Visit note: remote controlled toy spider

The customer is a toy importer who supplies a large retail chain and renegotiates that contract every year. They want a life-like tarantula, larger than life, that a child can send across the floor to startle people. Volume is 100,000 a year.

What it has to do:
- Look like a dark, matt tarantula with eight legs, two feelers and two blue eyes that light when it is on. The legs must be seen to move as it travels. How it gets along is up to us.
- Go forwards and backwards at about 1 km/h on fresh cells, and turn on the spot.
- Run on hard floors and get on and off thin mats of 2 mm.
- Obey the customer's existing handset on 27.145 MHz. The handset is not our job.
- Run on four AA cells (LR6, up to 14.5 mm across and 50.5 mm long), with 2 hours of driving from a set.

Limits:
- With its legs moving it must stay within 280 mm wide, 260 mm long and 90 mm high, the room on the chain's demonstration tray.
- No more than 400 g with cells.

Rough use:
- EN 71-1 applies. They quoted 110 N pressed on the back, 90 N of pull on any limb and drops from 850 mm.
- The cells must be behind a cover that needs a tool, and its fastener must not get lost.
- Children will grab a leg while the toy is running. That must not break anything.

Because the contract is reopened yearly, they want motors and switch in common standard sizes, so that the source can change without a redesign. The chain sends returned toys back to them, so their bench must be able to open one with a screwdriver and replace a motor, a leg or the electronics.

# The design

Coordinates: x runs from head (−x) to tail, the right side is +y, and z is height above the floor. Sizes are in mm.

**What the brief comes down to**

The drive must give 1 km/h, or 278 mm/s, and steer each side separately. The legs must move visibly but survive being held. The hard load cases are 110 N on the back, 90 N on a limb, a drop onto one foot, and the cells thrown against their door. I budget 360 g, of which the cells are 4 × 23.5 = 94 g.

**Crawling without walking**

1. *Hidden wheels carry the toy; the legs only swing.* A foot that swings 8° each way at a radius of 90 sweeps about 25. At three cycles a second, walking would give 75 mm/s, about a quarter of the target. The lowest foot therefore hangs just under 4 above the floor.

2. *Two motors, one per side.* A single motor with a one-way steering clutch can't spin the toy on the spot. The 30 wheels stand at x = 17, about 35 apart, and a hard roller at x = 44 is the third support. It is acetal, so that it skids sideways in a spin.

3. *The keel is 3 up, rising to 4.5 at the head.* The roller's cheeks start as sloping runners that come down to 1, and lead a mat's edge under the roller.

**Packing drive and cells into a spider's outline**

4. *Cells in two layers of two, lying across the abdomen.* Four in one layer, from the same front wall, would end at x = 107, past the tail at 104.5. The centre of mass should lie about 11 behind the wheels, leaving 16/27 of the weight, about 1.05 N, on each tyre.

5. *130-size motors lie lengthwise, side by side.* End to end across the body they need 2 × 36.5 = 73, and the front body is 66 wide. A crown gear then turns the corner.

6. *Three stages of 10:36 at module 0.5 give 46.7:1.* Two stages would need 68-tooth gears of 34 diameter, larger than the wheel. At 8,250 rpm the wheel turns at 177 rpm: 177 × 94.2 mm × 60 = 1.0 km/h.

7. *Torque.* At 1 mN m a motor gives 1 × 46.7 × 0.7, or a good 32 mN m, at the wheel. With a friction of 0.7 the tyre slips at 0.7 × 1.05 N × 15 mm = 11 mN m. A held leg adds at most 13 mN m, or 19 if also pushed to its stop, so the motor keeps turning. Shafts are 2 mm steel in greased moulded seats. Acetal and nylon gears alternate, so that like never runs on like.

**Legs that give way to a hand**

8. *A crank pin on each wheel moves a slide bar 1 each way.* Arms of 7 turn this into 8.1° at legs 1 and 3. Each of them rocks the next leg the opposite way through a fork of 5.5 against an arm of 6.5, or about 7°. The legs keep step with their own wheel, also in a turn.

9. *The crank's yoke hangs on the acetal bar by a spring loop of 6.5 N/mm.* With a rigid bar, a held leg would load the crank with 88 N or more: the stalled motor's 2.7 × 46.7 × 0.7 = 88 mN m over a throw of 1. The loop takes up the full 2 stroke at 13 N and the wheel runs on.

10. *Leg carriers are glass-filled nylon.* They turn on 3.8 posts moulded on the chassis and held at the top by the gearbox cover. A 90 N pull over the 10.8 between supports gives 90 × 10.8 / 8 = 122 N mm, about 23 MPa in the ABS post. Each leg closes round a six-sided peg with a neck, so shape holds it on for as long as pins and glue keep its halves closed. A palp slides on a flat tongue, and with glue alone a poor joint would come off in a child's hand. A 2 mm steel pin is therefore pressed across its root and through the tongue, where 90 N gives 90 / (2 × 3.8) = 12 MPa. The hole costs the tongue 2.15 / 6, or 36%, of its sideways strength, but it sits where at most 1.8 / 7.4, or 24%, of the bending is left.

**Skin**

11. *ABS mouldings with a matt black coat.* Flock would look hairier, but needs its own adhesive and curing line, and loose fibres near the drive are unwelcome. Hard skins must not touch, so the legs are 12% narrower than deep up to the knee.

**Power and wiring**

12. *One receiver board sits on the battery box.* It holds the 27 MHz detector, decoder, two motor bridges, reversed-cell protection and a resettable fuse. An SS12F15 slide switch turns everything off through a MOSFET.

13. *Battery, motors and small leads have different plug series,* so none fits where it does harm. Motor and eye leads run through clips on the gearbox cover, and closed hoods keep them off tyres and loops. No wire crosses a moving joint. The aerial is a stiff spiral inside the abdomen.

14. *The door is 2.5 thick, with two hooks and one captive M3 screw in a brass insert.* It is laid out for 150 N from the cells.

**Making 100,000 a year**

- Shell, chassis, cover, door and limb halves: injection moulded ABS. Shell and chassis part along the seam; window edges lean 3° where the mould halves shut on each other. Eye holes, the roller's pin hole and those in the palps' tongues are drilled afterwards.
- Gears, wheels, carriers, bars and roller: injection moulded acetal or nylon. Tyres: moulded TPE.
- Half axles and pins: cut or headed from steel wire, nickel plated.
- Contacts: stamped brass, nickel plated, with barbs that bite in dovetails. Springs: coiled wire. Receiver board: etched laminate, machine placed.
- Bought: motors and their capacitors, switch, LEDs, plugs, ribbon, insert, screws and cells.

**Assembly**

1. Fit insert, contacts, ribbon, roller and switch to the chassis.
2. Lay in the gear pin with its gears, then each axle and each motor; the free gears roll into mesh.
3. Glue each leg round its carrier, drop the carriers on their posts and lay in the slide bars.
4. Screw down the cover, then the board; connect battery, switch and motors.
5. Glue on the palps and press in their pins, glue the eyes into the shell and plug them in, fit the aerial and tune the detector.
6. Close the shell with four screws from below. Fit cells and door.

For service, the four case screws free the shell, and slack in the eye leads lets it tip aside. Two screws free the board. With the four cover screws out as well, motors and slide bars lift out, and then any leg with its carrier.

**Check against the brief**

| Target | Verdict |
|---|---|
| About 1 km/h on fresh cells | To be tested: 1.0 km/h by calculation at 6 V and 1 mN m, faster under a lighter load, slower as cells fade |
| Turn on the spot | Met on hard floors: the wheels can run against each other, and the tyres' 2 × 0.7 × 1.05 N × 17.4 = 26 N mm beats the roller's 0.3 × 1.44 N × 27 = 12 |
| 2 mm mats | To be tested; the keel clears 3, the runners slope up from 1 |
| 27.145 MHz handset | To be tested; each detector is tuned by hand |
| Four AA, 2 hours | Length fits: 50.5 in 53.6. Two cells and the ribbon's tail need 2 × 14.5 + 0.15 = 29.15 of height in a bay of 29.1, so the door needs a groove for the tail. 0.6 A × 2 h = 1.2 Ah; to be tested |
| 280 × 260 × 90 | Met: about 255 × 233 × 80 at full swing |
| 400 g | About 360 g budgeted; to be weighed |
| 110 N on the back | To be tested. Pressed right above the axles, each takes 55 N at 3 from its wall, or 210 MPa, so their wire must be ordered with a yield above that |
| 90 N on a limb | Legs held by shape, palps by a pin that puts 12 MPa on the tongue; to be tested |
| 850 mm drop | To be tested; about 30 N expected on a front foot, which is all its peg bears, so the peg must be made stronger |
| Rest of EN 71-1 | Not shown: finger gaps between the swinging legs, small parts and edges must be checked for the age group, which the customer has yet to name |
| Leg held while running | 13 N on the crank if the leg is only held, about 19 N if it is also pushed to its stop, or 52 MPa in the loop, whose fatigue must be worked out; to be tested |
| Cell cover | Met: needs a screwdriver, screw is captive |
| Standard motors and switch | Met: size 130 and SS12F15 |
| Bench repair | Met for motor and leg with carrier; missed for the board as long as its detector may need tuning after the swap. Spare boards come with the decoder programmed, the aerial soldered on and the detector tuned in a sample toy; whether the tuning holds in another toy is to be tested |
| Look, moving legs, blue eyes | Met for colour, limbs, eyes and movement: the feet sweep about 25. Painted rather than hairy; whether that is life-like enough is for the customer to say |

A weak spot I accept: deep carpet and higher edges stop the toy. Still open: at full speed, with all play taken up, neighbouring legs may pass within about 0.5, an estimate to be tested. Before release the gap must be worked out with moulding tolerances, and the legs made narrower if it closes.

design.py (build123d, millimetres) builds the pieces and their assembly, and ends with product, the parts list, where each made piece names the folder of its shop programs. Its other words: bodies: what moves as one, the first standing still; joins: how the copies of a body hold; joints: a tree, each at 0 in the pose drawn; loops: pins that close a linkage; couples: gears, screws, belts and cables; rolls: how it runs on the floor; cables: drawn only; order: each copy with the way it comes from, and how far; show: about six seconds of the product at work; along: threaded on before the wire is fixed; yearly: how many are made in a year; spec: the ratings, loads, sizes and flows of such a product; drives: what moves each axis. Part 1 of 2:

FILE: design.py
"""Radio controlled tarantula: two hidden drive wheels, eight legs rocked by the wheels, two blue eyes, four AA cells."""

import functools
import math
from bisect import bisect
from itertools import accumulate

from build123d import *


SIDES = {"right": 1, "left": -1}
WALL = 1.6
DRAFT = 0.6  # ribs and bosses
SHUT_OFF = 3  # edges of windows and notches, where the halves of a mould shut on each other
CORNER, ROOT = 0.8, 0.5  # inside radius where a wall turns, and where one wall stands on another

# Skin: guide curves from nose to tail, as (x, half width) and (x, z)
PLAN = [(-37, 0), (-35.5, 11), (-31.5, 19.5), (-25, 26.5), (-16, 31), (-5, 33), (8, 33), (19, 31.5), (28, 29.5), (37, 32.5), (48, 38.5), (63, 41), (80, 37), (93.5, 26.5), (101.5, 13.5), (104.5, 0)]
BACK = [(-37, 15), (-36, 30), (-33, 41.5), (-27.5, 51), (-19, 56), (-6, 58.5), (8, 58.5), (21, 57.5), (30, 64.5), (41, 74), (52, 78.5), (63, 79.5), (75.5, 77), (87.5, 70), (97.5, 59), (102.5, 49.5), (104.5, 41)]
BELLY = [(-37, 15), (-35, 7), (-30, 2), (-20, -1), (0, -2.5), (20, -1.5), (36, 2), (52, 7), (66, 9), (80, 11.5), (91, 17.5), (99.5, 27), (104.5, 41)]
FULLNESS = [(-37, 2.8), (0, 2.9), (28, 2.7), (63, 2.75), (104.5, 2.4)]  # of the upper sections: 2 is an ellipse
BELLY_FULLNESS = 3
SKIN_DRAFT = 1.5
SEAM = [(26, 15), (100, 41)]  # shell meets chassis: level, rising under the abdomen, level again
# Jaws and spinnerets: y, front and rear x, half width, then (widest z, tip x, tip z) above and below the seam
JAW = (7, -46, -24, 6.6, (14.6, -30.5, 43.5), (15.4, -38.5, 5))
SPINNERET = (3.4, 96, 108, 3.1, (40.5, 103, 56), (41.5, 101.5, 34))
EYE_AT, EYE_RISE, EYE_HOLE = (-27.3, 8.3, 50.3), 42, 3.1  # on the skin; takes a 3 mm LED
EYE_SEAT = 3.3

# Limbs: root (x, y), heading from straight ahead, lean of their plane, and their corners as (out, up, half thickness, bend radius)
LIMBS = {
    "Palp": ((-37, 23.5), 5.5, 0, [(0, 0, 6.2, 0), (12, 20.5, 6.4, 9), (37, 10, 6.2, 12), (46.5, 0, 6.1, 8), (54, 0.5, 5.8, 0)]),
    "Leg 1": ((-26, 35.2), 23, 11.5, [(0, 0, 6.2, 0), (20.5, 38.5, 7.3, 14), (64.5, 27.5, 7.1, 16), (78.5, 9.5, 6.8, 10), (92, 1.5, 5.6, 0)]),
    "Leg 2": ((-5.3, 40), 73.5, -8.5, [(0, 0, 6.2, 0), (29, 30.5, 6.5, 10), (56.5, 20, 6.9, 11), (61.5, 0, 6.8, 8.5), (73, -5.5, 5.6, 0)]),
    "Leg 3": ((11.5, 40), 106, -15, [(0, 0, 6.2, 0), (27.5, 31, 6.5, 10), (51, 22.5, 6.7, 16), (72, 1.5, 6.8, 9), (81.5, 3.5, 5.4, 0)]),
    "Leg 4": ((28, 38), 142.5, -10.5, [(0, 0, 6.2, 0), (28, 37, 7.1, 10), (58, 23.5, 6.8, 11), (70, 3, 6.7, 9), (81.5, -1.5, 5.8, 0)]),
}
FOOT_SPREAD = 1.15  # the toe is wider than it is deep
THIGH_SPREAD = 0.88  # up to its knee a leg is narrower than it is deep: without a soft pile, neighbours must stay apart at full swing
LIMB_WALL = 1.5
LIMB_PIN, LIMB_BOSS, LIMB_PINS_AT = (1.6, 2), 3.6, (0.25, 0.6, 0.9)  # join the two halves of a limb
# A leg's six-sided peg bears 3.2 N m, or 30 N on the longest leg's foot, which a drop from 850 onto that foot gives
PEG, PEG_FLAT, PEG_REACH, PEG_PLAY = (6.6, 5.6), 3.6, 3, 0.05  # height and width; its flat top and bottom; how far it passes the root's centre
PEG_NECK = (0.45, 0.2, 1.6)  # depth, from and to: the leg's halves close round it
PEG_RIB = (-1.2, 2.4)  # inside the root: it bears on the peg's shank, and fills its neck
TONGUE, TONGUE_FOOT = (6, 3.8), (-12.4, -6)  # of the chassis, for a palp: height and width, and the rib under it
ROOT_PIN_X, ROOT_PIN_HALF = sum(PEG_RIB) / 2, 5.7  # crosses a palp's root and tongue; its ends lie under the skin
PALP_NOTCH = (-35, -21, 20.2, 25.3)  # lets the tongue through the shell
ELBOW, NECK = 9.2, (4.8, 7)  # from a leg's root back to where its peg leaves the carrier's neck; that neck's width and height

# Underside
# The keel rises toward the head, so that the wheels keep their load on the way on and off a mat of 2.
KEEL_Z, FLAT_Z, RAMP, BOW = 3, 17, (34.5, 45.5), [(-35, 4.5), (-20, 3)]
ROLLER_X, ROLLER_D, ROLLER_W, ROLLER_CROWN = 44, 10, 6, 1.2
CHEEK, CHEEK_Y, RUNNER_Z = 5.2, (3.35, 5.2), 1  # the cheeks run down from the keel, and lead an edge under the roller
ROLLER_PIN, ROLLER_PIN_HEAD = 10.5, (3, 0.8)
WHEEL_SLOT, WHEEL_ROOM = 24, (14.6, 20.3)

# Drive: 130 motor, crown stage and two spur stages of 10 : 36 on each side
MODULE, PINION, GEAR, SHIFT, BACKLASH = 0.5, 10, 36, 0.3, 0.06
STAGE = GEAR / PINION
CENTRES = MODULE * (PINION + GEAR) / 2  # the play of the bores adds 0.2 under load
WHEEL_D, RIM_D, TYRE_BORE, WHEEL_Y = 30, 25, 24.4, (15.3, 19.5)
RIM_BEAD = (1.6, 0.5)  # keeps the tyre on: width, height
WHEEL_WEB, WHEEL_HUB, GEAR_HUB, GEAR_SPACER, END_FLOAT = 1.5, 5, 6, 4, 0.25
AXLE_X, AXIS_Z = 17, WHEEL_D / 2
PIN_X = AXLE_X + CENTRES
SHAFT, RUNNING_BORE, PRESS_BORE = 2, 2.15, 1.98
LEAD_IN, SHAFT_CHAMFER, SEAT_LEAD = 0.3, 0.2, 0.4
AXLE_Y, GEAR_PIN_HALF = (0.3, 18.5), 13.5
MOTOR_D, MOTOR_FLATS, MOTOR_LENGTH, MOTOR_SHAFT = 20, 15, 25, 9.5  # size 130
MOTOR_NOSE, MOTOR_TAIL = (6, 1.6), (10, 2)
MOTOR_X, MOTOR_Y = AXLE_X - 15.7, 7.8
MOTOR_TAB = (-23.8, 3, 12.5)  # solder tags: along the axis, to each side, top
PINION_X = (AXLE_X - 12.6, AXLE_X - 8.4)
OUTPUT_Y = (2.1, 4, 6.35)  # teeth from and to, hub; this hub keeps the teeth off the motor's pinion, and the wheel's keeps the gated face off the centre wall
COMPOUND_Y = (1.7, 6.9, 9.3, 9.5)  # pinion, teeth from and to, hub
CROWN_Y = (6.5, MOTOR_Y + 2.25, MOTOR_Y + 3.3, 12.3, 12.55)  # pinion, tooth tips, disc from and to, hub
CROWN_R = (8.9, 9.9)
GATE_R, GATE_PIT = 2.6, (1.8, 0.5)  # the gates of crown and compound gear are sunk under the hub's thrust face: the pit's diameter and depth
THROW, CRANK_PIN, CRANK_REACH = 1, 3.4, 3.3

# Gearbox, split at the shafts: its lower half is part of the chassis
BOX_WALL, CENTRE_WALL = 1.5, 3
MOTOR_BAY = (MOTOR_X - MOTOR_LENGTH - 0.15, MOTOR_X + 0.15, MOTOR_Y + MOTOR_FLATS / 2 + 0.15)  # front x, rear x, half width
GEAR_BAY = (MOTOR_X + BOX_WALL, PIN_X + 10, 12.7)
GEAR_BAY_OUT = 14.4
CRADLE_X, CRADLE, CRADLE_OFF, BOX_TOP = -12, 1.4, 7, 27.3
THRUST_RIB = (PIN_X + 1.9, PIN_X + 3.1)  # keeps the compound gear off the crown
CROWN_RIB = (AXLE_X - 9.8, AXLE_X - 8.4, CROWN_Y[3] + 0.2)  # backs the crown where the pinion pushes it away
TAG_WINDOW = (5.5, 10)  # passes a plug
CLIPS, CLIP_POST, CLIP_GAP, WIRE = [(-10, 7.8), (30, 7.8)], (2.6, 6), 1, 1.1  # pairs of posts that pinch the leads, of 26 AWG
DOWEL_AT, DOWEL, DOWEL_BOSS = (37.1, 11.9), (1.8, 2.5), 3.6
COVER_SCREWS, COVER_PILOT_ENDS = [(-29, 11.5), (39.5, 18.2)], (8.3, 12.9)

# Leg drive
PIVOT_Y, PIVOT_PITCH, FIRST_PIVOT = 28.6, 12, -16
PIVOTS = {f"Leg {k + 1}": FIRST_PIVOT + k * PIVOT_PITCH for k in range(4)}
POST, POST_BOSS, HUB_D, HUB_PLAY, SILL_Z, RETAINER_Z = 3.8, 5, 6.8, 0.2, 11, 21
ARM, ARM_Z, FORK_PRONG, PLAY, PIN_PLAY = 7, (-3, 2.1), (1.4, 0.9), 0.1, 0.15  # prongs at root and tip
FINGER_D, FINGER_NECK, FINGER_IN = 2.4, 1.7, 2
FORK_REACH = 5.5  # under half the pitch: with their greater play, legs 2 and 4 then swing no further than legs 1 and 3
SWING = {"Leg 1": (-8.5, 8.5), "Leg 2": (-7, 8), "Leg 3": (-8.5, 8.5), "Leg 4": (-7, 8)}  # on the right side
BAR_Y, BAR_X, BAR_Z, BAR_THICK, BAR_PIN = PIVOT_Y - ARM, (-22.7, 9.8), (17.3, 20.8), 2.4, 2.8
BAR_PIN_LENGTH, YOKE, YOKE_Z = 4, 7.6, (AXIS_Z - THROW - 1.2, 21)
# The yoke hangs on the bar by a spring loop of 6.5 N/mm. Swinging the legs takes under 1 N; when a leg is held, the loop takes up
# the crank's whole stroke with 13 N and 36 MPa, and the wheel runs on. Pins, fingers and axle bear three times that or more.
LOOP_R, LOOP_LEG, LOOP_CROWN, LOOP_TOP, BAR_FORCED = 8.5, 4.8, 5.8, 40.5, 1.9  # last: how far a hand can push the bar
LOOP_X = AXLE_X + LOOP_LEG / 2 - LOOP_R
HOOD_WALL, HOOD_ROOM, LOOP_ROOM = 1.4, 1, 0.5  # a closed hood keeps the leads off tyre and loop
SADDLES, SADDLE = (-20.9, -1.2), (1.2, 5.4)
WINDOWS, WINDOW_Y = [(-23.2, -10.8), (-8.2, 1), (4, 13.7), (16.2, 26.6)], (24.8, 38)
RETAINER = [(-26, 0), (-26, 6.8), (-31.8, 8.5), (-31.8, 14), (-23.5, 23.5), (-14, 28.6), (-5, 30), (10, 30), (21, 28.4), (27, 26.3), (35.5, 25), (38, 22), (43.3, 20), (43.3, 15), (41, 13.7), (41, 0)]

# Battery bay for four AA cells (IEC LR6, 14.5 x 50.5 at most), lying across in two layers
CELL_D, CELL_LENGTH, CELL_PITCH = 14.3, 50.3, 14.5
BAY_X, BAY_SIZE, BAY_HALF, BAY_OUT = 64, 29.1, 26.8, 29.4
BAY_FRONT, BAY_TOP = BAY_X - BAY_SIZE / 2, FLAT_Z + BAY_SIZE
CELL_X = (BAY_X - CELL_PITCH / 2, BAY_X + CELL_PITCH / 2)
CELL_Z = (FLAT_Z + 7.3, FLAT_Z + 7.3 + CELL_PITCH)
# Both springs of a column stand on one end wall: each cell goes in minus end first, and its plus end swings up along a flat wall.
CONTACT, CONTACT_THICK, CONTACT_CORNER, CONTACT_BITE = (8, 10), 0.4, 1, 0.05  # an upper pole's pad
LOWER_PAD = (10, 10)  # wider, so that the upper plates pass the lower dovetails
DIMPLE = (2.6, 0.4)  # top and height: it centres a spring, or meets a plus pole
BARB = (0.3, 1.2, 3)  # how proud, how long, and how far its step lies under the plate's top
CROSS, BRIDGE = ((pad[0] + CELL_PITCH, pad[1]) for pad in (CONTACT, LOWER_PAD))
CONTACT_TOP, LOWER_TOP = CELL_Z[1] + CONTACT[1] / 2, CELL_Z[0] + LOWER_PAD[1] / 2
TAG, TAG_HOLE, TAG_PLAY = (3.4, 8), (1.5, 1.8), 0.6  # width and length; the hole, which also pilots the strip, and how far it lies from the tip
BENT_TAG, TAG_RADIUS = (2.4, 6), 0.4  # a lower terminal's: how far it rises, and how far it reaches out through the wall
TAG_SLOT_Y = BAY_OUT - 0.3  # where that tag's slot breaks through the wall
SPRING_D, SPRING_WIRE, SPRING_FITTED, SPRING_FREE, SPRING_COILS = 4.6, 0.5, 4, 6.2, 3  # presses with 6.6 N
CONTACT_Y = (CELL_LENGTH + SPRING_FITTED + DIMPLE[1]) / 2
RIBBON, RIBBON_ENDS = (8, 0.15), (12, 24)  # pulls the upper cells out; its glued end on the roof, and its tail
RIBBON_SLOT, RIBBON_GROOVE = 1.2, (9, 0.3)  # it passes through the roof, and lies in a groove along roof and rear wall
# Door and hooks bear 150 N from the cells for good, and over twice that for the instant of a drop.
DOOR_HALF, DOOR_THICK, DOOR_CORNER, DOOR_EAR, DOOR_SCREW_X = BAY_OUT + 0.5, 2.5, 3, (9, 20), 85.6  # the ear's width at screw and root
DOOR_TAB_Y, DOOR_TAB, DOOR_HOOK, HOOK_POST, HOOK_Z = 14, 9, (2, 1.6), (2.8, 1.1), FLAT_Z + WALL + 0.15  # the post at root and top
# The door's M3 screw is waisted: its thread is run through the door once, and then stays behind it.
DOOR_SCREW, DOOR_WAIST, DOOR_HOLE, INSERT, INSERT_BOSS = (3, 8), (2.2, 3.5), 2.6, (4, 5), 7

# Screws and electrics
CASE_SCREW, SMALL_SCREW = (2.6, 8), (2.2, 6.5)
CASE_BOSS, SMALL_BOSS, SCREW_PLAY = 5.2, 4.6, 0.3
WELL, WELL_WALL, WELL_FLOOR, WELL_SEAT = 5.4, 1.2, 1.7, 0.8
CASE_SCREWS = [(-30.3, 0, 26), (44.5, 26, 42), (44.5, -26, 42), (95, 0, 48)]  # z: where the shell's boss lands
CASE_PILOT_ENDS = (40, 58, 58, 57)
BOARD, BOARD_Z, BOARD_SCREW_Y, BOARD_HOLE = (30, 45, 1.6), 54, 18.5, 2.7
BOARD_PIN, BOARD_PINS_AT = 2, (13.8, 8.8)  # bear the push on the plugs
SWITCH_AT, SWITCH_EARS, SWITCH_TRAVEL, SWITCH_KNOB = (85.6, 14.8, 25), 15, 3, (3, 10)  # SS12F15 slide switch
# Battery, motors and the small leads each have a series of their own, so that no lead fits a socket where it does harm.
# Switch and eyes share theirs: ground on pin 1, and a resistor behind pin 2.
SERIES = {"EH": (7.5, 3.8, 8.1, 2.5), "PH": (5.9, 4.5, 8, 2), "ZH": (4.5, 3.5, 5.6, 1.5)}  # JST, two ways: length, width, height with the plug in, pitch
PLUGS = {
    "battery": (11, 13.2, "EH"),
    "right motor": (-11, 13, "PH"),
    "left motor": (-11, -13, "PH"),
    "switch": (11, 5.5, "ZH"),
    "right eye": (-11, 4.3, "ZH"),
    "left eye": (-11, -4.3, "ZH"),
}
AERIAL_PAD = (12.6, -12.8)


def between(table, x):
    """Reads a table of (x, value) along straight lines."""
    k = min(max(bisect([row[0] for row in table], x), 1), len(table) - 1)
    (x0, a), (x1, b) = table[k - 1], table[k]
    return a + (b - a) * min(max((x - x0) / (x1 - x0), 0), 1)


def block(x0, x1, y0, y1, z0, z1):
    return Solid.make_box(abs(x1 - x0), abs(y1 - y0), abs(z1 - z0), Plane((min(x0, x1), min(y0, y1), min(z0, z1))))


def rod(d, start, way, length):
    return Solid.make_cylinder(d / 2, length, Plane(start, z_dir=way))


def post(d, x, y, z0, z1, draft=DRAFT):
    """A round boss or hole, d across at z0, that widens by its draft toward z1."""
    return Solid.make_cone(d / 2, d / 2 + abs(z1 - z0) * math.tan(math.radians(draft)), abs(z1 - z0), Plane((x, y, z0), z_dir=(0, 0, z1 - z0)))


def rib(x0, x1, y0, y1, z0, z1, draft=DRAFT):
    """A rib or pocket, of the given outline at z0, that widens by its draft toward z1."""
    (x0, x1), (y0, y1) = sorted((x0, x1)), sorted((y0, y1))
    outline = Wire.make_polygon([(x0, y0, z0), (x1, y0, z0), (x1, y1, z0), (x0, y1, z0)])
    return Solid.extrude_taper(Face(outline), (0, 0, z1 - z0), -draft)


def pocket(x0, x1, y0, y1, z0, z1, radius, draft=DRAFT):
    """A room or housing like a rib, with all its edges rounded but those at z1."""
    plain = rib(x0, x1, y0, y1, z0, z1, draft)
    return plain.fillet(radius, [edge for edge in plain.edges() if abs(edge.center().Z - z1) > 0.01])


def rooted(base, *standing):
    """Walls or bosses joined to their base, with a fillet all round each root."""
    with BuildPart() as joined:
        add(standing)
        add(base)
        fillet(joined.edges(Select.NEW), ROOT)
    return joined.part


def across(outline, y0=-100, y1=100):
    """A side outline of (x, z), drawn through from y0 to y1."""
    return Solid.extrude(Face(Wire.make_polygon([(x, y0, z) for x, z in outline])), (0, y1 - y0, 0))


def both(*shapes):
    """Features of the right side, with their mirror images on the left."""
    return [*shapes, *(shape.mirror(Plane.XZ) for shape in shapes)]


def pilot(screw, x, y, z, end):
    """The cored pilot hole of a tapping screw, with its lead-in, from z to end."""
    d = screw[0]
    mouth = Solid.make_cone(d / 2, d / 2 - LEAD_IN, 2 * LEAD_IN, Plane((x, y, z), z_dir=(0, 0, end - z)))
    return mouth.fuse(post(0.8 * d, x, y, z, end, -DRAFT))


# ---------------------------------------------------------------- skin


def guide(points, way, inset):
    """A guide curve, moved inward by inset, as a table along x."""
    curve = Edge.make_spline([Vector(*p) for p in points], tangents=[(0, way), (0, -way)], scale=False)
    spots = [(curve.position_at(k / 300), curve.tangent_at(k / 300)) for k in range(301)]
    return [(p.X + way * inset * t.Y, p.Y - way * inset * t.X) for p, t in spots]


def half_section(x, half, base, high, n):
    """Half a superellipse across x, which leans in from its base by the skin's draft."""
    lean = min(math.tan(math.radians(SKIN_DRAFT)) * abs(high), 0.5 * half)
    turns = [k * math.pi / 400 for k in range(401)]
    rise = [0, *(math.sin(t) ** (2 / n) for t in turns[1:-1]), 0]
    fine = [Vector(x, (half - lean * r) * math.copysign(abs(math.cos(t)) ** (2 / n), math.cos(t)), base + high * r) for t, r in zip(turns, rise)]
    run = [0, *accumulate((b - a).length for a, b in zip(fine, fine[1:]))]
    spots = [(bisect(run, s := run[-1] * k / 12) - 1, s) for k in range(1, 12)]
    points = [fine[0], *(fine[i] + (fine[i + 1] - fine[i]) * ((s - run[i]) / (run[i + 1] - run[i])) for i, s in spots), fine[-1]]
    ways = [Vector(0, -lean, way * high).normalized() * (run[-1] / 12) for way in (1, -1)]
    return Wire([Edge.make_spline(points, ways, parameters=list(range(13)), scale=False), Edge.make_line(fine[-1], fine[0])])


@functools.cache
def trunk(side, inset=0.0):
    """Front body, waist and abdomen in one loft: above (1) or below (-1) the seam, and a little past it."""
    plan, crest = guide(PLAN, 1, inset), guide(BACK if side > 0 else BELLY, side, inset)
    sections = []
    for k in range(42):
        x = plan[0][0] + (plan[-1][0] - plan[0][0]) * (1 - math.cos(0.08 + (math.pi - 0.16) * k / 41)) / 2
        base = sum(between(SEAM, x + step) for step in (-4, -2, 0, 2, 4)) / 5 - side * (1 + inset / 4)
        sections.append(half_section(x, between(plan, x), base, between(crest, x) - base, between(FULLNESS, x) if side > 0 else BELLY_FULLNESS))
    return Solid.make_loft(sections)


def ridge(sizes, side, inset=0.0):
    """A jaw or spinneret above or below the seam: level sections that close toward its tip."""
    y, front, rear, half, upper, lower = sizes
    base, tip_x, tip_z = upper if side > 0 else lower
    base, tip_z, sections = base - side * inset / 8, tip_z - side * inset, []
    for k in range(13):
        turn = k / 12 * 1.45
        rise, left = math.sin(turn), math.cos(turn)
        a, b = tip_x + (front + inset - tip_x) * left, tip_x + (rear - inset - tip_x) * left
        wide = (half - inset) * left**0.65 * (1 - 0.03 * rise)
        ring = [(math.cos(t), math.sin(t)) for t in ((j / 8 + (front > 0)) * math.pi for j in range(16))]
        points = [Vector((a + b) / 2 + (b - a) / 2 * c, y + wide * s * (1 + 0.22 * c * c), base + (tip_z - base) * rise) for c, s in ring]
        sections.append(Wire([Edge.make_spline(points, periodic=True, parameters=list(range(17)))]))
    return Solid.make_loft(sections)


@functools.cache
def skin(side, inset=0.0):
    """The trunk with its two jaws and two spinnerets, cut at the seam; a room reaches a little past it."""
    whole = trunk(side, inset).fuse(*both(ridge(JAW, side, inset), ridge(SPINNERET, side, inset)))
    return whole.cut(past_seam(-side).moved(Pos(0, 0, -side * inset / 8)))


def past_seam(side):
    """All that lies above (1) or below (-1) the seam."""
    return across([(-120, SEAM[0][1]), *SEAM, (200, SEAM[1][1]), (200, side * 150), (-120, side * 150)])


def underside(inset=0.0):
    """What is taken off the belly: the keel with its bow, a ramp, and a flat for the battery door."""
    back = inset * math.tan(math.atan2(FLAT_Z - KEEL_Z, RAMP[1] - RAMP[0]) / 2)
    bow = [(-60, BOW[0][1]), *BOW]
    return across([*((x, z + inset) for x, z in bow), (RAMP[0] - back, KEEL_Z + inset), (RAMP[1] - back, FLAT_Z + inset), (120, FLAT_Z + inset), (120, -20), (-60, -20)])


def leg_windows(side):
    """The notches in the rim through which the carriers pass."""
    end = RETAINER_Z + WALL + 0.3 if side > 0 else SILL_Z
    return both(*(rib(x0, x1, *WINDOW_Y, end, AXIS_Z - side, SHUT_OFF) for x0, x1 in WINDOWS))


def palp_notches():
    return both(rib(*PALP_NOTCH, AXIS_Z + TONGUE[0] / 2 + 0.3, AXIS_Z - 1, SHUT_OFF))


def eye_plane(side):
    """On the skin at an eye, looking out."""
    x, y, z = EYE_AT
    return Plane((x, side * y, z), x_dir=(0, 1, 0), z_dir=(-math.cos(math.radians(EYE_RISE)), side * 0.12, math.sin(math.radians(EYE_RISE))))


@functools.cache
def shell_blank():
    """The upper shell as moulded, before the eyes are drilled."""
    with BuildPart() as room:
        add(skin(1, WALL))
        add([post(CASE_BOSS, x, y, z, 85, 0.5) for x, y, z in CASE_SCREWS], mode=Mode.SUBTRACT)
        seats = [Solid.make_cone(2.4, 6.5, 3, eye_plane(side).offset(-EYE_SEAT)) for side in (1, -1)]
        add(seats, mode=Mode.SUBTRACT)
    with BuildPart() as shell:
        add(skin(1))
        add(room.part, mode=Mode.SUBTRACT)
        add(leg_windows(1) + palp_notches(), mode=Mode.SUBTRACT)
        add([pilot(CASE_SCREW, *at, end) for at, end in zip(CASE_SCREWS, CASE_PILOT_ENDS)], mode=Mode.SUBTRACT)
    return shell.part


def make_shell():
    with BuildPart() as shell:
        add(shell_blank())
        add([rod(EYE_HOLE, eye_plane(side).offset(2).origin, -eye_plane(side).z_dir, 7) for side in (1, -1)], mode=Mode.SUBTRACT)
    return shell.part


# ---------------------------------------------------------------- legs and palps


@functools.cache
def limb_line(name):
    """The centre line in the limb's own plane, and its half thickness along it."""
    corners = LIMBS[name][3]
    with BuildLine() as line:
        FilletPolyline([c[:2] for c in corners], radius=[c[3] for c in corners[1:-1]])
    path = line.wire()
    run = [0, *accumulate(math.dist(a[:2], b[:2]) for a, b in zip(corners, corners[1:]))]
    return path, [(s / run[-1], c[2]) for s, c in zip(run, corners)]


@functools.cache
def limb_body(name, inset=0.0):
    """A whole limb: ellipses along its centre line, with a dome at each end."""
    path, halves = limb_line(name)
    steps, knee, ankle = round(path.length / 2.5), halves[1][0], halves[-2][0]
    spread = [(knee, 1 if name == "Palp" else THIGH_SPREAD), (1.5 * knee, 1), (ankle, 1), (1, FOOT_SPREAD)]
    dome = [(math.sin(t), math.cos(t)) for t in (0.36, 0.7, 1.0, 1.25, 1.45)]
    stations = [(0, -a, f) for a, f in dome[::-1]] + [(k / steps, 0, 1) for k in range(steps + 1)] + [(1, a, f) for a, f in dome]
    sections = []
    for u, beyond, f in stations:
        half, way = between(halves, u), path.tangent_at(u)
        wide = half * between(spread, u)
        plane = Plane(path.position_at(u) + way * beyond * (half - inset), x_dir=(0, 0, -1), z_dir=way)
        ring = [plane.from_local_coords((f * (wide - inset) * math.cos(t), f * (half - inset) * math.sin(t), 0)) for t in (j * math.pi / 6 for j in range(12))]
        sections.append(Wire([Edge.make_spline(ring, periodic=True, parameters=list(range(13)))]))
    return Solid.make_loft(sections)


def peg(play=0.0):
    """A leg's six-sided peg along x, with a neck behind its head."""
    depth, start, end = PEG_NECK
    with BuildPart() as key:
        for grow, x0, x1 in ((play, -ELBOW, start + play), (play - depth, start, end), (play, end - play, PEG_REACH + play)):
            high, wide, flat = (size / 2 + grow for size in (*PEG, PEG_FLAT))
            with BuildSketch(Plane.YZ.offset(x0)):
                Polygon((high, -flat), (high, flat), (0, wide), (-high, flat), (-high, -flat), (0, -wide), align=None)
            extrude(amount=x1 - x0)
    return key.part


def tongue(play=0.0):
    """A palp's flat tongue along x, with a lead-in."""
    with BuildPart() as blade:
        with BuildSketch(Plane.YZ.offset(TONGUE_FOOT[0])):
            Rectangle(TONGUE[0] + 2 * play, TONGUE[1] + 2 * play)
        extrude(amount=PEG_REACH + play - TONGUE_FOOT[0])
        chamfer(blade.edges().group_by(Axis.X)[-1], LEAD_IN)
    return blade.part


def root_bore(d):
    """Across a palp's root and tongue, for their pin."""
    return rod(d, (ROOT_PIN_X, 0, -7), (0, 0, 1), 14)


def root_socket(name):
    return tongue(PEG_PLAY) if name == "Palp" else peg(PEG_PLAY)


@functools.cache
def limb_half(name):
    """Half a limb, open toward -z, with bosses for the pins and a notched rib for the peg."""
    path = limb_line(name)[0]
    with BuildPart() as room:
        add(limb_body(name, LIMB_WALL))
        add([post(LIMB_BOSS, *tuple(path.position_at(u))[:2], -1, 9, 1) for u in LIMB_PINS_AT], mode=Mode.SUBTRACT)
        add(rib(*PEG_RIB, -10, 11, -1, 9, 1), mode=Mode.SUBTRACT)
    with BuildPart() as half:
        add(limb_body(name))
        add(room.part, mode=Mode.SUBTRACT)
        add(block(-20, 120, -30, 60, -10, 0), mode=Mode.SUBTRACT)
        add(root_socket(name), mode=Mode.SUBTRACT)
        if name == "Palp":
            add(root_bore(PRESS_BORE), mode=Mode.SUBTRACT)
    return half.part


def make_pin_half(name):
    with BuildPart() as half:
        add(limb_half(name))
        with Locations([limb_line(name)[0].position_at(u) for u in LIMB_PINS_AT]):
            Cone((LIMB_PIN[0] - LEAD_IN) / 2, LIMB_PIN[0] / 2, LIMB_PIN[1], align=(Align.CENTER, Align.CENTER, Align.MAX))
    return half.part


def make_socket_half(name):
    with BuildPart() as half:
        add(limb_half(name).mirror(Plane.XY))
        with Locations([limb_line(name)[0].position_at(u) for u in LIMB_PINS_AT]):
            Hole(LIMB_PIN[0] / 2 + PLAY, LIMB_PIN[1] + 1.5)
    return half.part


def limb_plane(name, side):
    """Where a limb lies: x outward from its root, y up along its lean."""
    (x, y), heading, lean, _ = LIMBS[name]
    h, a = math.radians(heading), math.radians(lean)
    out, up = Vector(-math.cos(h), side * math.sin(h), 0), Vector(math.sin(h) * math.sin(a), side * math.cos(h) * math.sin(a), math.cos(a))
    return Plane((x, side * y, AXIS_Z), x_dir=out, z_dir=out.cross(up))


def fork(reach, pin, slide):
    """An arm along x with two tapered prongs, between which a pin at reach may slide so far each way."""
    slot, tip = (pin + PIN_PLAY) / 2, reach + slide + 0.5
    root, end = slot + FORK_PRONG[0], slot + FORK_PRONG[1]
    with BuildSketch() as arm:
        Polygon((0, -root), (reach - slot, -root), (tip, -end), (tip, end), (reach - slot, root), (0, root), align=None)
        with Locations((reach - slide - 0.2 + 2, 0)):
            SlotCenterToCenter(4, 2 * slot, mode=Mode.SUBTRACT)
    return arm.sketch


def make_carrier(name, side):
    """Hub, neck and peg of one leg. Legs 1 and 3 have a fork for the bar, and a second that rocks the next leg the other way by its finger."""
    pivot = Vector(PIVOTS[name], PIVOT_Y, AXIS_Z)
    plane = limb_plane(name, 1)
    plane = Plane(plane.origin - pivot, x_dir=plane.x_dir, z_dir=plane.z_dir)
    elbow = plane.from_local_coords((-ELBOW, 0, 0))
    reach = PIVOT_PITCH - FORK_REACH
    with BuildPart() as carrier:
        with BuildSketch(Plane.XZ):
            ends = [(HUB_D / 2 - abs(z) * math.tan(math.radians(DRAFT)), z) for z in (SILL_Z - AXIS_Z, RETAINER_Z - HUB_PLAY - AXIS_Z)]
            Polygon((0, ends[0][1]), ends[0], (HUB_D / 2, 0), ends[1], (0, ends[1][1]), align=None)
        revolve(axis=Axis.Z)
        with BuildSketch():
            with Locations(Location(elbow / 2, math.degrees(math.atan2(elbow.Y, elbow.X)))):
                SlotCenterToCenter(elbow.length, NECK[0])
        extrude(amount=NECK[1] / 2, both=True, taper=DRAFT)
        add(peg().moved(plane.location))
        with BuildSketch(Plane.XY.offset(ARM_Z[0])):
            if name in ("Leg 1", "Leg 3"):
                with Locations(Rot(0, 0, -90)):
                    add(fork(ARM, BAR_PIN, 0.2))
                with Locations((0, -FINGER_IN)):
                    add(fork(FORK_REACH, FINGER_D, 0.6))
            else:
                with Locations((-reach, -FINGER_IN)):
                    Circle(FINGER_D / 2)
                near, far = -FINGER_IN + FINGER_NECK / 2, -FINGER_IN - FINGER_NECK / 2
                Polygon((-reach, far), (0, far), (0, 1), (2 - reach, near), (-reach, near), align=None)
        extrude(amount=ARM_Z[1] - ARM_Z[0])
        add(post(POST + 2 * PLAY, 0, 0, SILL_Z - AXIS_Z, RETAINER_Z - AXIS_Z, -DRAFT), mode=Mode.SUBTRACT)
        if side < 0:
            mirror(about=Plane.XZ, mode=Mode.REPLACE)
    return carrier.part


def make_slide_bar():
    """The slide bar, drawn flat: a pin for each of two carriers, and a spring loop down to the yoke that straddles the wheel's crank pin."""
    pins = [PIVOTS[name] for name in ("Leg 1", "Leg 3")]
    with BuildPart() as bar:
        with BuildSketch() as outline:
            for r, top, mode in ((LOOP_R, LOOP_TOP, Mode.ADD), (LOOP_R - LOOP_LEG, LOOP_TOP - LOOP_CROWN, Mode.SUBTRACT)):
                with Locations((LOOP_X, top - r)):
                    Circle(r, mode=mode)
                    Rectangle(2 * r, top - r - sum(BAR_Z) / 2, align=(Align.CENTER, Align.MAX), mode=mode)
            with Locations((sum(BAR_X) / 2, sum(BAR_Z) / 2)):
                RectangleRounded(BAR_X[1] - BAR_X[0], BAR_Z[1] - BAR_Z[0], LEAD_IN)
            with Locations((AXLE_X, sum(YOKE_Z) / 2)):
                RectangleRounded(YOKE, YOKE_Z[1] - YOKE_Z[0], 0.9)
            with Locations((AXLE_X, AXIS_Z + THROW - 4)):
                SlotCenterToCenter(8.8, CRANK_PIN + PIN_PLAY, rotation=90, mode=Mode.SUBTRACT)
            fillet(outline.vertices().sort_by_distance((LOOP_X - LOOP_R + LOOP_LEG, BAR_Z[1]))[0], 1)
        extrude(amount=BAR_THICK / 2, both=True)
        with BuildSketch(Plane.XZ.offset(-BAR_Z[1])):
            with Locations([(x, 0) for x in pins]):
                Circle(BAR_PIN / 2)
        extrude(amount=BAR_Z[1] - BAR_Z[0] + BAR_PIN_LENGTH)
        chamfer(bar.edges().filter_by(GeomType.CIRCLE).filter_by(lambda edge: edge.is_closed and edge.center().Y < BAR_Z[0] - 1), LEAD_IN)
    return bar.part


# ---------------------------------------------------------------- gears and wheels


def tooth_angle(teeth, shift, r):
    """Half the angle that an involute tooth covers at radius r."""
    pressure, pitch = math.radians(20), MODULE * teeth / 2
    at = math.acos(min(pitch * math.cos(pressure) / r, 1))
    thick = MODULE * (math.pi / 2 + 2 * shift * math.tan(pressure)) - BACKLASH / 2
    return thick / (2 * pitch) + math.tan(pressure) - pressure - math.tan(at) + at


def gear_outline(teeth):
    """Involute teeth, one of them on +x; pinions are shifted out and wheels in."""
    shift, pitch = SHIFT if teeth == PINION else -SHIFT, MODULE * teeth / 2
    root, tip = pitch + MODULE * (shift - 1.25), pitch + MODULE * (shift + 1)
    start = max(root, pitch * math.cos(math.radians(20)))
    edges = []
    for k in range(teeth):
        at = lambda r, way, k=k: Vector(r, 0).rotate(Axis.Z, math.degrees(2 * math.pi * k / teeth + way * tooth_angle(teeth, shift, r)))
        for way in (-1, 1):
            edges += [Edge.make_line(at(root, way), at(start, way)), Edge.make_three_point_arc(at(start, way), at((start + tip) / 2, way), at(tip, way))]
        edges += [Edge.make_line(at(tip, -1), at(tip, 1)), Edge.make_line(at(root, 1), at(root, -1, k + 1))]
    return Face(Wire(edges))


def gate_pit(face):
    """In a hub whose face lies at that z."""
    return post(GATE_PIT[0], GATE_R, 0, face - GATE_PIT[1], face, SHUT_OFF)


def gear_blank(toothed, plain, bore, pit=None):
    """Steps of teeth (count, from, to, turn) and plain steps (diameter, from, to) along z, with a bore that has a lead-in at each end."""
    with BuildPart() as gear:
        for teeth, z0, z1, turn in toothed:
            with BuildSketch(Plane.XY.offset(z0)):
                add(gear_outline(teeth), rotation=turn)
            extrude(amount=z1 - z0)
        for d, z0, z1 in plain:
            with BuildSketch(Plane.XY.offset(z0)):
                Circle(d / 2)
            extrude(amount=z1 - z0)
        Hole(bore / 2)
        chamfer(gear.edges().filter_by(GeomType.CIRCLE).group_by(SortBy.RADIUS)[0], LEAD_IN)
        if pit:
            add(pit, mode=Mode.SUBTRACT)
    return gear.part


def make_motor_pinion():
    return gear_blank([(PINION, 0, PINION_X[1] - PINION_X[0], 0)], [], PRESS_BORE)


def crown_tooth():
    """One tooth of the crown: its flanks open with the radius, as the pinion's involute asks."""
    rings = []
    for r in CROWN_R:
        rolling = r / STAGE
        slope = math.tan(math.acos(MODULE * PINION / 2 * math.cos(math.radians(20)) / rolling))
        half = math.pi * r / GEAR - rolling * tooth_angle(PINION, SHIFT, rolling) - BACKLASH
        width = lambda y: half + (y - MOTOR_Y - rolling) * slope
        tip, foot = CROWN_Y[1], CROWN_Y[2]
        rings.append(Wire.make_polygon([(r, -width(tip), tip), (r, width(tip), tip), (r, width(foot), foot), (r, -width(foot), foot)]))
    return Solid.make_loft(rings, ruled=True)


def make_crown_gear():
    start, _, disc, back, end = CROWN_Y
    with BuildPart() as crown:
        add(gear_blank([(PINION, start, disc, 180 / PINION)], [(2 * CROWN_R[1] + 0.1, disc, back), (GEAR_HUB, back, end)], RUNNING_BORE, gate_pit(end)))
        with PolarLocations(0, GEAR):
            add(crown_tooth())
    return crown.part


def make_compound_gear():
    start, teeth, back, end = COMPOUND_Y
    return gear_blank([(PINION, start, teeth, 0), (GEAR, teeth, back, 0)], [(GEAR_HUB, back, end)], RUNNING_BORE, gate_pit(end))


def make_output_gear():
    teeth, back, end = OUTPUT_Y
    return gear_blank([(GEAR, teeth, back, 0)], [(GEAR_SPACER, back, end)], PRESS_BORE)


def make_wheel():
    """A dished wheel with the crank pin on its outer face."""
    (y0, y1), r, hub = WHEEL_Y, RIM_D / 2, GEAR_BAY_OUT + END_FLOAT
    with BuildPart() as wheel:
        with BuildSketch(Plane.XZ):
            web = y1 - WHEEL_WEB
            Polygon((0, hub), (WHEEL_HUB / 2 - 0.1, hub), (WHEEL_HUB / 2, web), (r - WHEEL_WEB, web), (r - WHEEL_WEB + 0.1, y0), (r, y0), (r, y1), (0, y1), align=None)
            with Locations((r, (y0 + y1) / 2)):
                Rectangle(2 * RIM_BEAD[1], RIM_BEAD[0])
        revolve(axis=Axis.Z)
        with BuildSketch(Plane.XY.offset(y1)):
            with Locations((THROW, 0)):
                Circle(CRANK_PIN / 2)
        extrude(amount=CRANK_REACH)
        chamfer(wheel.edges().sort_by(Axis.Z)[-1], LEAD_IN)
        with Locations(Plane((0, 0, hub), z_dir=(0, 0, -1))):
            CounterSinkHole(PRESS_BORE / 2, PRESS_BORE / 2 + 0.2, AXLE_Y[1] - hub, 60)
    return wheel.part


def make_tyre():
    (y0, y1), (wide, high) = WHEEL_Y, RIM_BEAD
    with BuildPart() as tyre:
        with BuildSketch(Plane.XZ) as section:
            with Locations(((WHEEL_D + TYRE_BORE) / 4, (y0 + y1) / 2)):
                Rectangle((WHEEL_D - TYRE_BORE) / 2, y1 - y0)
            fillet(section.vertices().group_by(Axis.X)[-1], 0.8)
            with Locations((TYRE_BORE / 2, (y0 + y1) / 2)):
                Rectangle(2 * high, wide, mode=Mode.SUBTRACT)
        revolve(axis=Axis.Z)
    return tyre.part


def shaft(z0, z1):
    with BuildPart() as pin:
        with BuildSketch(Plane.XY.offset(z0)):
            Circle(SHAFT / 2)
        extrude(amount=z1 - z0)
        chamfer(pin.edges().filter_by(GeomType.CIRCLE), SHAFT_CHAMFER)
    return pin.part


def make_half_axle():
    """Knurled to 2.1 under the output gear and the wheel; the crown's bore passes over the knurl."""
    return shaft(*AXLE_Y)


def make_gear_pin():
    return shaft(-GEAR_PIN_HALF, GEAR_PIN_HALF)


def make_root_pin():
    """Pressed into both halves of a palp; it passes freely through the tongue."""
    return shaft(-ROOT_PIN_HALF, ROOT_PIN_HALF)


def make_roller_pin():
    """Knurled under its head, where it sits in one cheek."""
    with BuildPart() as pin:
        with BuildSketch(Plane.XZ):
            Polygon(*roller_pin_profile(), align=None)
        revolve(axis=Axis.Z)
    return pin.part


def roller_pin_profile():
    r, head, high, edge = SHAFT / 2, ROLLER_PIN_HEAD[0] / 2, ROLLER_PIN_HEAD[1], SHAFT_CHAMFER
    return [(0, -ROLLER_PIN), (r - edge, -ROLLER_PIN), (r, edge - ROLLER_PIN), (r, 0), (head, 0), (head, high - edge), (head - edge, high), (0, high)]


def make_roller():
    """A hard barrel, so that it skids sideways when the spider spins."""
    r, half = ROLLER_D / 2, ROLLER_W / 2
    with BuildPart() as roller:
        with BuildSketch(Plane.XZ):
            with BuildLine():
                tread = ThreePointArc((r - ROLLER_CROWN, -half), (r, 0), (r - ROLLER_CROWN, half))
                Polyline(tread @ 1, (0, half), (0, -half), tread @ 0)
            make_face()
        revolve(axis=Axis.Z)
        Hole(RUNNING_BORE / 2)
        chamfer(roller.edges().filter_by(GeomType.CIRCLE).group_by(SortBy.RADIUS)[0], LEAD_IN)
    return roller.part


# ---------------------------------------------------------------- chassis, gearbox cover and door


def gearbox_outlines():
    """The outside of the motors' and of the gears' bay, at the shafts' level."""
    (m0, m1, motor_half), g1 = MOTOR_BAY, GEAR_BAY[1]
    return [(m0 - BOX_WALL, m1 - 0.5, -motor_half - BOX_WALL, motor_half + BOX_WALL), (m1 - 1, g1 + BOX_WALL, -GEAR_BAY_OUT, GEAR_BAY_OUT)]


def gearbox_half(walls, deck, end):
    """Cores the gearbox's walls from the shafts' level toward z = end, as far as the deck, their floor or roof.
    Gives them the half seats of motors, axles and gear pin."""
    (m0, m1, motor_half), (g0, g1, gear_half) = MOTOR_BAY, GEAR_BAY
    way = 1 if end > AXIS_Z else -1
    mouth = lambda x0, x1, y0, y1: rib(x0 + 0.05, x1 - 0.05, y0 + 0.05, y1 - 0.05, AXIS_Z + way * SEAT_LEAD, AXIS_Z, 45)
    with BuildPart() as bays:
        add([rib(m0, m1, -motor_half, motor_half, AXIS_Z, end, -DRAFT), *both(rib(g0, g1, CENTRE_WALL / 2, gear_half, AXIS_Z, end, -DRAFT))])
        add(rib(CRADLE_X - CRADLE / 2, CRADLE_X + CRADLE / 2, -motor_half - 0.5, motor_half + 0.5, AXIS_Z + way * CRADLE_OFF, end), mode=Mode.SUBTRACT)
        add(deck, mode=Mode.SUBTRACT)
        fillet(bays.edges().filter_by(lambda edge: deck.distance_to(edge @ 0.5) < 0.01), ROOT)
    with BuildPart() as box:
        add(walls)
        add(bays.solids(), mode=Mode.SUBTRACT)
        add([mouth(m0, m1, -motor_half, motor_half), *both(mouth(g0, g1, CENTRE_WALL / 2, gear_half))], mode=Mode.SUBTRACT)
        add(both(post(DOWEL_BOSS, *DOWEL_AT, AXIS_Z, end), rib(*THRUST_RIB, COMPOUND_Y[3] + END_FLOAT, gear_half + 0.5, AXIS_Z, end), rib(*CROWN_RIB, gear_half + 0.5, AXIS_Z, end)))
        seats = [motor_can(0.03).moved(motor_place(1)), rod(MOTOR_NOSE[0] + 0.06, (m1 - 1, MOTOR_Y, AXIS_Z), (1, 0, 0), 3), rod(MOTOR_TAIL[0] + 0.06, (m0 + 1, MOTOR_Y, AXIS_Z), (-1, 0, 0), 3)]
        add(both(*seats), mode=Mode.SUBTRACT)
        add(rod(RUNNING_BORE, (AXLE_X, -16, AXIS_Z), (0, 1, 0), 32), mode=Mode.SUBTRACT)
        add(rod(SHAFT + 0.02, (PIN_X, -GEAR_PIN_HALF - 0.1, AXIS_Z), (0, 1, 0), 2 * GEAR_PIN_HALF + 0.2), mode=Mode.SUBTRACT)
        # lead-ins of the shafts' and the motors' seats
        add([mouth(x - SHAFT / 2, x + SHAFT / 2, -half, half) for x, half in ((AXLE_X, 16), (PIN_X, GEAR_PIN_HALF))], mode=Mode.SUBTRACT)
        add(both(*(mouth(x - 2, x + 2, MOTOR_Y - d / 2, MOTOR_Y + d / 2) for x, d in ((m0, MOTOR_TAIL[0]), (m1, MOTOR_NOSE[0])))), mode=Mode.SUBTRACT)
    return box.part


def contact_groove(x, width, top):
    """A dovetail in the bay's right wall, which narrows upward until a contact plate's edges and barbs bite into it."""
    edge = width / 2 - CONTACT_BITE
    half = [(edge - 0.3, BAY_HALF - 1), (edge - 0.3, CONTACT_Y - 0.3), (edge + CONTACT_THICK, CONTACT_Y + CONTACT_THICK)]
    outline = [(x - d, y, top) for d, y in half[::-1]] + [(x + d, y, top) for d, y in half]
    return Solid.extrude_taper(Face(Wire.make_polygon(outline)), (0, 0, FLAT_Z - 1 - top), -0.5)


def door_notches():
    return both(rib(BAY_FRONT - WALL - 0.3, BAY_FRONT + 1, DOOR_TAB_Y - DOOR_TAB / 2 - 0.2, DOOR_TAB_Y + DOOR_TAB / 2 + 0.2, HOOK_Z + DOOR_HOOK[1] + 0.3, FLAT_Z - 1, SHUT_OFF))


def hook_lands():
    """The floor is flat where the door's hooks lie on it."""
    x, half = BAY_FRONT - WALL, DOOR_TAB / 2 + 0.3
    return both(rib(x - DOOR_HOOK[0], x - 0.3, DOOR_TAB_Y - half, DOOR_TAB_Y + half, FLAT_Z + WALL, FLAT_Z + WALL + 1))


def tag_slots():
    """The lower terminals' tags pass through the right end wall."""
    half = TAG[0] / 2 + TAG_PLAY
    return [rib(x - half, x + half, BAY_HALF, TAG_SLOT_Y, LOWER_TOP + BENT_TAG[0] + TAG_PLAY, FLAT_Z - 1, SHUT_OFF) for x in CELL_X]


def slot_recesses():
    """At each tag's slot the wall is set back, so that the mould's halves can shut at a slant and the door still covers the slot."""
    half = TAG[0] / 2 + TAG_PLAY + 1
    return [rib(x - half, x + half, TAG_SLOT_Y, BAY_OUT + 1.5, FLAT_Z + WALL, BAY_TOP + WALL + 1, 0.5) for x in CELL_X]


def wheel_slots():
    return both(rib(AXLE_X - WHEEL_SLOT / 2, AXLE_X + WHEEL_SLOT / 2, *WHEEL_ROOM, KEEL_Z - 1, KEEL_Z + 5))


def pivot_post():
    """Its top is held by an ear of the gearbox cover."""
    with BuildPart() as pivot:
        add(post(POST, 0, 0, 0, RETAINER_Z + WALL - SILL_Z, -DRAFT))
        chamfer(pivot.edges().sort_by(Axis.Z)[-1], LEAD_IN)
    return pivot.part

def switch_slot():
    (x, y, _), half = SWITCH_AT, SWITCH_KNOB[0] / 2 + 0.4
    return block(x - half, x + half, y - half - SWITCH_TRAVEL / 2, y + half + SWITCH_TRAVEL / 2, FLAT_Z - 1, FLAT_Z + WALL + 1)


def chassis_fittings():
    """The floor and all that stands on it, reaching down through the chassis's skin."""
    sx, sy, sz = SWITCH_AT
    bay, floor = BAY_SIZE / 2 + WALL, underside(WALL)
    with BuildPart() as battery_box:
        add(pocket(BAY_X - bay, BAY_X + bay, -BAY_OUT, BAY_OUT, BAY_TOP + WALL, FLAT_Z - 1, CORNER + WALL, 0.5))
        # it carries the board
        add(both(post(SMALL_BOSS, BAY_X, BOARD_SCREW_Y, BOARD_Z, BAY_TOP + 1)))
        add(both(*(post(BOARD_PIN, BAY_X + way * BOARD_PINS_AT[0], BOARD_PINS_AT[1], BOARD_Z, BAY_TOP + 1) for way in (1, -1))))
    with BuildPart() as fittings:
        add(gearbox_half(rooted(floor, *(rib(*outline, AXIS_Z, 1) for outline in gearbox_outlines())), floor, 1))
        add(rooted(floor, *both(*(post(SMALL_BOSS, x, y, RETAINER_Z, 1) for x, y in COVER_SCREWS))))
        # leg drive: the carriers' bosses, and two notched saddles for each bar
        add(both(*(post(POST_BOSS, x, PIVOT_Y, SILL_Z, 1) for x in PIVOTS.values())))
        add(both(*(rib(x - SADDLE[0] / 2, x + SADDLE[0] / 2, BAR_Y - SADDLE[1] / 2, BAR_Y + SADDLE[1] / 2, RETAINER_Z, 1) for x in SADDLES)))
        add(both(block(*BAR_X, BAR_Y - BAR_THICK / 2 - PLAY, BAR_Y + BAR_THICK / 2 + PLAY, BAR_Z[0], RETAINER_Z + 1)), mode=Mode.SUBTRACT)
        palp = limb_plane("Palp", 1)
        add(both(rib(*TONGUE_FOOT, -TONGUE[1] / 2, TONGUE[1] / 2, 0, 1 - AXIS_Z).moved(Plane(palp.origin, x_dir=palp.x_dir, z_dir=palp.y_dir).location)))
        # the battery box, and towers for the case screws
        add(rooted(floor, battery_box.part, *(post(WELL + 2 * WELL_WALL, x, y, z + WELL_SEAT, 1, 0.5) for x, y, z in CASE_SCREWS)))
        # bosses for the door's insert and the switch
        insert = post(INSERT_BOSS, DOOR_SCREW_X, 0, FLAT_Z + INSERT[1] + 1.5 + WALL, FLAT_Z)
        add(rooted(floor, insert, *(post(SMALL_BOSS, sx, sy + way * SWITCH_EARS / 2, sz, FLAT_Z) for way in (1, -1))))
    return fittings.part


def chassis_hollows():
    """What the mould's outer half cores out from below: battery bay and screw wells."""
    bay = pocket(BAY_FRONT, BAY_FRONT + BAY_SIZE, -BAY_HALF, BAY_HALF, BAY_TOP, FLAT_Z - 1, CORNER, 0.5)
    grooves = [contact_groove(x, pad[0], top) for x in CELL_X for pad, top in ((CONTACT, CONTACT_TOP), (LOWER_PAD, LOWER_TOP))]
    grooves += [contact_groove(BAY_X, link[0], top).mirror(Plane.XZ) for link, top in ((CROSS, CONTACT_TOP), (BRIDGE, LOWER_TOP))]
    half, roof = TAG[0] / 2 + TAG_PLAY, BAY_TOP + WALL
    tags = [block(x - half, x + half, BAY_HALF - 0.5, CONTACT_Y + CONTACT_THICK, CONTACT_TOP - 1, roof) for x in CELL_X]
    start, (wide, deep) = BAY_FRONT + 1, RIBBON_GROOVE
    ribbon = [block(start, start + RIBBON_SLOT, -wide / 2, wide / 2, BAY_TOP - 1, roof), rib(start, BAY_FRONT + BAY_SIZE + deep, -wide / 2, wide / 2, BAY_TOP + deep, FLAT_Z - 1, 0.5)]
    wells = [post(WELL, x, y, z - WELL_FLOOR, 0, 0.5) for x, y, z in CASE_SCREWS]
    insert = rod(INSERT[0], (DOOR_SCREW_X, 0, FLAT_Z), (0, 0, 1), INSERT[1] + 1.5)
    return [bay, *grooves, *tags, *tag_slots(), *ribbon, *wells, insert, *door_notches()]


@functools.cache
def chassis_blank():
    """The chassis as moulded, before the roller's fork and the palps' tongues are drilled."""
    sx, sy, sz = SWITCH_AT
    with BuildPart() as chassis:
        add(skin(-1))
        add(skin(-1, WALL), mode=Mode.SUBTRACT)
        add(leg_windows(-1), mode=Mode.SUBTRACT)
        add(chassis_fittings().cut(past_seam(-1).cut(trunk(-1, WALL / 2))).solids())
        add(underside(), mode=Mode.SUBTRACT)
        # pivot posts and the palps' tongues
        with Locations([(x, side * PIVOT_Y, SILL_Z) for x in PIVOTS.values() for side in (1, -1)]):
            add(pivot_post())
        add(both(tongue().moved(limb_plane("Palp", 1).location)))
        # the roller's fork, whose cheeks begin as runners
        rear = ROLLER_X + CHEEK / 2
        runner = across([(RAMP[0] - 2, KEEL_Z + 0.2), (ROLLER_X - 1, RUNNER_Z), (ROLLER_X + 1, RUNNER_Z), (rear + 1, KEEL_Z), (rear + 1, FLAT_Z + 1), (RAMP[0] - 2, FLAT_Z + 1)])
        cheek = rib(RAMP[0] - 3, rear, *CHEEK_Y, 0, FLAT_Z + 1) & runner
        add(both(cheek.intersect(underside(WALL / 2)).solids()[0]))
        # bay, wells and slots
        add(chassis_hollows(), mode=Mode.SUBTRACT)
        add([*hook_lands(), *slot_recesses(), *wheel_slots(), switch_slot()], mode=Mode.SUBTRACT)
        # screw holes, the seats of the shell's bosses, and dowel holes
        add([rod(CASE_SCREW[0] + SCREW_PLAY, (x, y, z - 3), (0, 0, 1), 4) for x, y, z in CASE_SCREWS], mode=Mode.SUBTRACT)
        add([post(CASE_BOSS + 0.2, x, y, z, z + 1, 15) for x, y, z in CASE_SCREWS], mode=Mode.SUBTRACT)
        add(both(*(pilot(SMALL_SCREW, x, y, RETAINER_Z, end) for (x, y), end in zip(COVER_SCREWS, COVER_PILOT_ENDS))), mode=Mode.SUBTRACT)
        add(both(pilot(SMALL_SCREW, BAY_X, BOARD_SCREW_Y, BOARD_Z, BAY_TOP + WALL)), mode=Mode.SUBTRACT)
        add([pilot(SMALL_SCREW, sx, sy + way * SWITCH_EARS / 2, sz, sz - SMALL_SCREW[1] - 0.2) for way in (1, -1)], mode=Mode.SUBTRACT)
        add(both(rod(DOWEL[0] + PLAY, (*DOWEL_AT, AXIS_Z), (0, 0, -1), DOWEL[1] + 1)), mode=Mode.SUBTRACT)
    return chassis.part


def make_chassis():
    with BuildPart() as chassis:
        add(chassis_blank())
        add(rod(PRESS_BORE, (ROLLER_X, -7, ROLLER_D / 2), (0, 1, 0), 14), mode=Mode.SUBTRACT)
        add(both(root_bore(RUNNING_BORE).moved(limb_plane("Palp", 1).location)), mode=Mode.SUBTRACT)
    return chassis.part


def hood(wall=0.0):
    """The room over the right tyre and spring loop or, with its wall, the hood."""
    r, swing, half = WHEEL_D / 2 + HOOD_ROOM + wall, LOOP_R + BAR_FORCED + wall, BAR_THICK / 2 + LOOP_ROOM + wall
    foot = RETAINER_Z - (0 if wall else 1)
    arch = rod(2 * r, (AXLE_X, 0, AXIS_Z), (0, 1, 0), 30) & rib(AXLE_X - r, AXLE_X + r, WHEEL_ROOM[0] - wall, BAR_Y + half, foot, AXIS_Z + r + 1, -DRAFT)
    tower = rib(LOOP_X - swing, AXLE_X + YOKE / 2 + THROW + LOOP_ROOM + wall, BAR_Y - half, BAR_Y + half, foot, LOOP_TOP + HOOD_ROOM + wall, -DRAFT)
    tower = tower.fillet(LOOP_R - HOOD_ROOM + wall, tower.edges().filter_by(Axis.Y).group_by(Axis.Z)[-1])
    rim = lambda edge: edge.center().Z > foot + 0.01 and abs((edge @ 0).Y - (edge @ 1).Y) < 1
    arch, tower = (part.fillet(ROOT + wall, part.edges().filter_by(rim)) for part in (arch.solid(), tower))
    return arch + tower


def make_gearbox_cover():
    """The gearbox's upper half; its wings hold carriers and bars down and carry the hoods, and their ears hold the pivot posts."""
    with BuildPart() as wings:
        with BuildSketch(Plane.XY.offset(RETAINER_Z)):
            Polygon(*RETAINER[::-1], align=None)
            with Locations([(x, PIVOT_Y) for x in PIVOTS.values()]):
                Circle(HUB_D / 2)
                Circle(POST / 2, mode=Mode.SUBTRACT)
            with Locations(COVER_SCREWS):
                Circle((SMALL_SCREW[0] + SCREW_PLAY) / 2, mode=Mode.SUBTRACT)
        extrude(amount=WALL)
        mirror(about=Plane.XZ)
    m1, roof = MOTOR_BAY[1], BOX_TOP - BOX_WALL
    with BuildPart() as walls:
        for outline in gearbox_outlines():
            upper = rib(*outline, BOX_TOP, RETAINER_Z + WALL / 2)
            eaves = upper.edges().group_by(Axis.Z)[-1].filter_by(lambda edge: abs(edge.center().X - m1) > BOX_WALL)
            add([rib(*outline, AXIS_Z, RETAINER_Z + WALL / 2), upper.fillet(ROOT + BOX_WALL, eaves)])
    with BuildPart() as outside:
        add(rooted(wings.part, walls.part))
        add(rooted(wings.part, *both(hood(HOOD_WALL))))
        add(both(rib(m1 - 1, m1 + BOX_WALL, GEAR_BAY_OUT - 1, BAR_Y, BOX_TOP, RETAINER_Z)))
    with BuildPart() as cover:
        add(gearbox_half(outside.part, block(-50, 50, -50, 50, roof, BOX_TOP), roof + 0.5))
        add(both(hood()), mode=Mode.SUBTRACT)
        add(both(post(DOWEL[0] - 0.2, *DOWEL_AT, AXIS_Z - DOWEL[1], AXIS_Z, 2)))
        # openings over the motors' solder tags
        with BuildSketch(Plane.XY.offset(BOX_TOP)):
            with Locations([(MOTOR_X + MOTOR_TAB[0] - 0.9 + TAG_WINDOW[0] / 2, side * MOTOR_Y) for side in (1, -1)]):
                Rectangle(*TAG_WINDOW)
        extrude(amount=-BOX_WALL - 1, mode=Mode.SUBTRACT)
        # clips for the leads
        with BuildSketch(Plane.XY.offset(BOX_TOP)):
            with Locations([(x, side * y) for x, y in CLIPS for side in (1, -1)]), GridLocations(0, CLIP_POST[0] + CLIP_GAP, 1, 2):
                Circle(CLIP_POST[0] / 2)
        extrude(amount=CLIP_POST[1], taper=DRAFT)
    return cover.part


def make_battery_door():
    """Two tabs hook over the floor in front of the bay; one captive screw holds the ear."""
    half, (tip, root) = BAY_SIZE / 2 + WALL, DOOR_EAR
    with BuildPart() as door:
        with BuildSketch(Plane.XY.offset(FLAT_Z)):
            with Locations((BAY_X, 0)):
                RectangleRounded(2 * half, 2 * DOOR_HALF, DOOR_CORNER)
            Polygon((BAY_X + half, -root / 2), (DOOR_SCREW_X + 2, -tip / 2 + 0.5), (DOOR_SCREW_X + 2, tip / 2 - 0.5), (BAY_X + half, root / 2), align=None)
            with Locations((DOOR_SCREW_X, 0)):
                Circle(tip / 2)
                Circle(DOOR_HOLE / 2, mode=Mode.SUBTRACT)
        extrude(amount=-DOOR_THICK)
        x, z, (reach, thick) = BAY_X - half, HOOK_Z, DOOR_HOOK
        with BuildSketch(Plane.XZ.offset(DOOR_TAB_Y), Plane.XZ.offset(-DOOR_TAB_Y)):
            Polygon((x, FLAT_Z), (x + HOOK_POST[0], FLAT_Z), (x + HOOK_POST[1], z + thick), (x - reach, z + thick), (x - reach, z + 0.5), (x - reach + 0.6, z), (x - 0.2, z), (x, z - 0.2), align=None)
        extrude(amount=DOOR_TAB / 2, both=True)
    return door.part


# ---------------------------------------------------------------- contacts and board


def plate(width, height):
    """A contact plate with a barb on each edge; it goes in top first."""
    proud, long, down = BARB
    x, y = width / 2, height / 2 - down
    with BuildSketch() as outline:
        RectangleRounded(width, height, CONTACT_CORNER)
        Polygon((-x - proud, y), (x + proud, y), (x, y + long), (-x, y + long), align=None)
    return outline.sketch


def dimples(*places):
    """Embosses the plate toward the cells, with walls at 45 degrees; gives what is raised and what is sunk."""
    d, high = DIMPLE
    cones = lambda z: [Solid.make_cone(d / 2 + high, d / 2, high, Plane((x, 0, z), z_dir=(0, 0, -1))) for x in places]
    return cones(0), cones(CONTACT_THICK)


def link_plate(size):
    """Joins the two cells of a layer; a spring sits on one end, and the hole pilots the strip."""
    raised, sunk = dimples(-CELL_PITCH / 2, CELL_PITCH / 2)
    with BuildPart() as link:
        extrude(plate(*size), CONTACT_THICK)
        Hole(TAG_HOLE[0] / 2)
        add(raised)
        add(sunk, mode=Mode.SUBTRACT)
    return link.part


def make_bridge_contact():
    return link_plate(BRIDGE)


def make_cross_contact():
    return link_plate(CROSS)
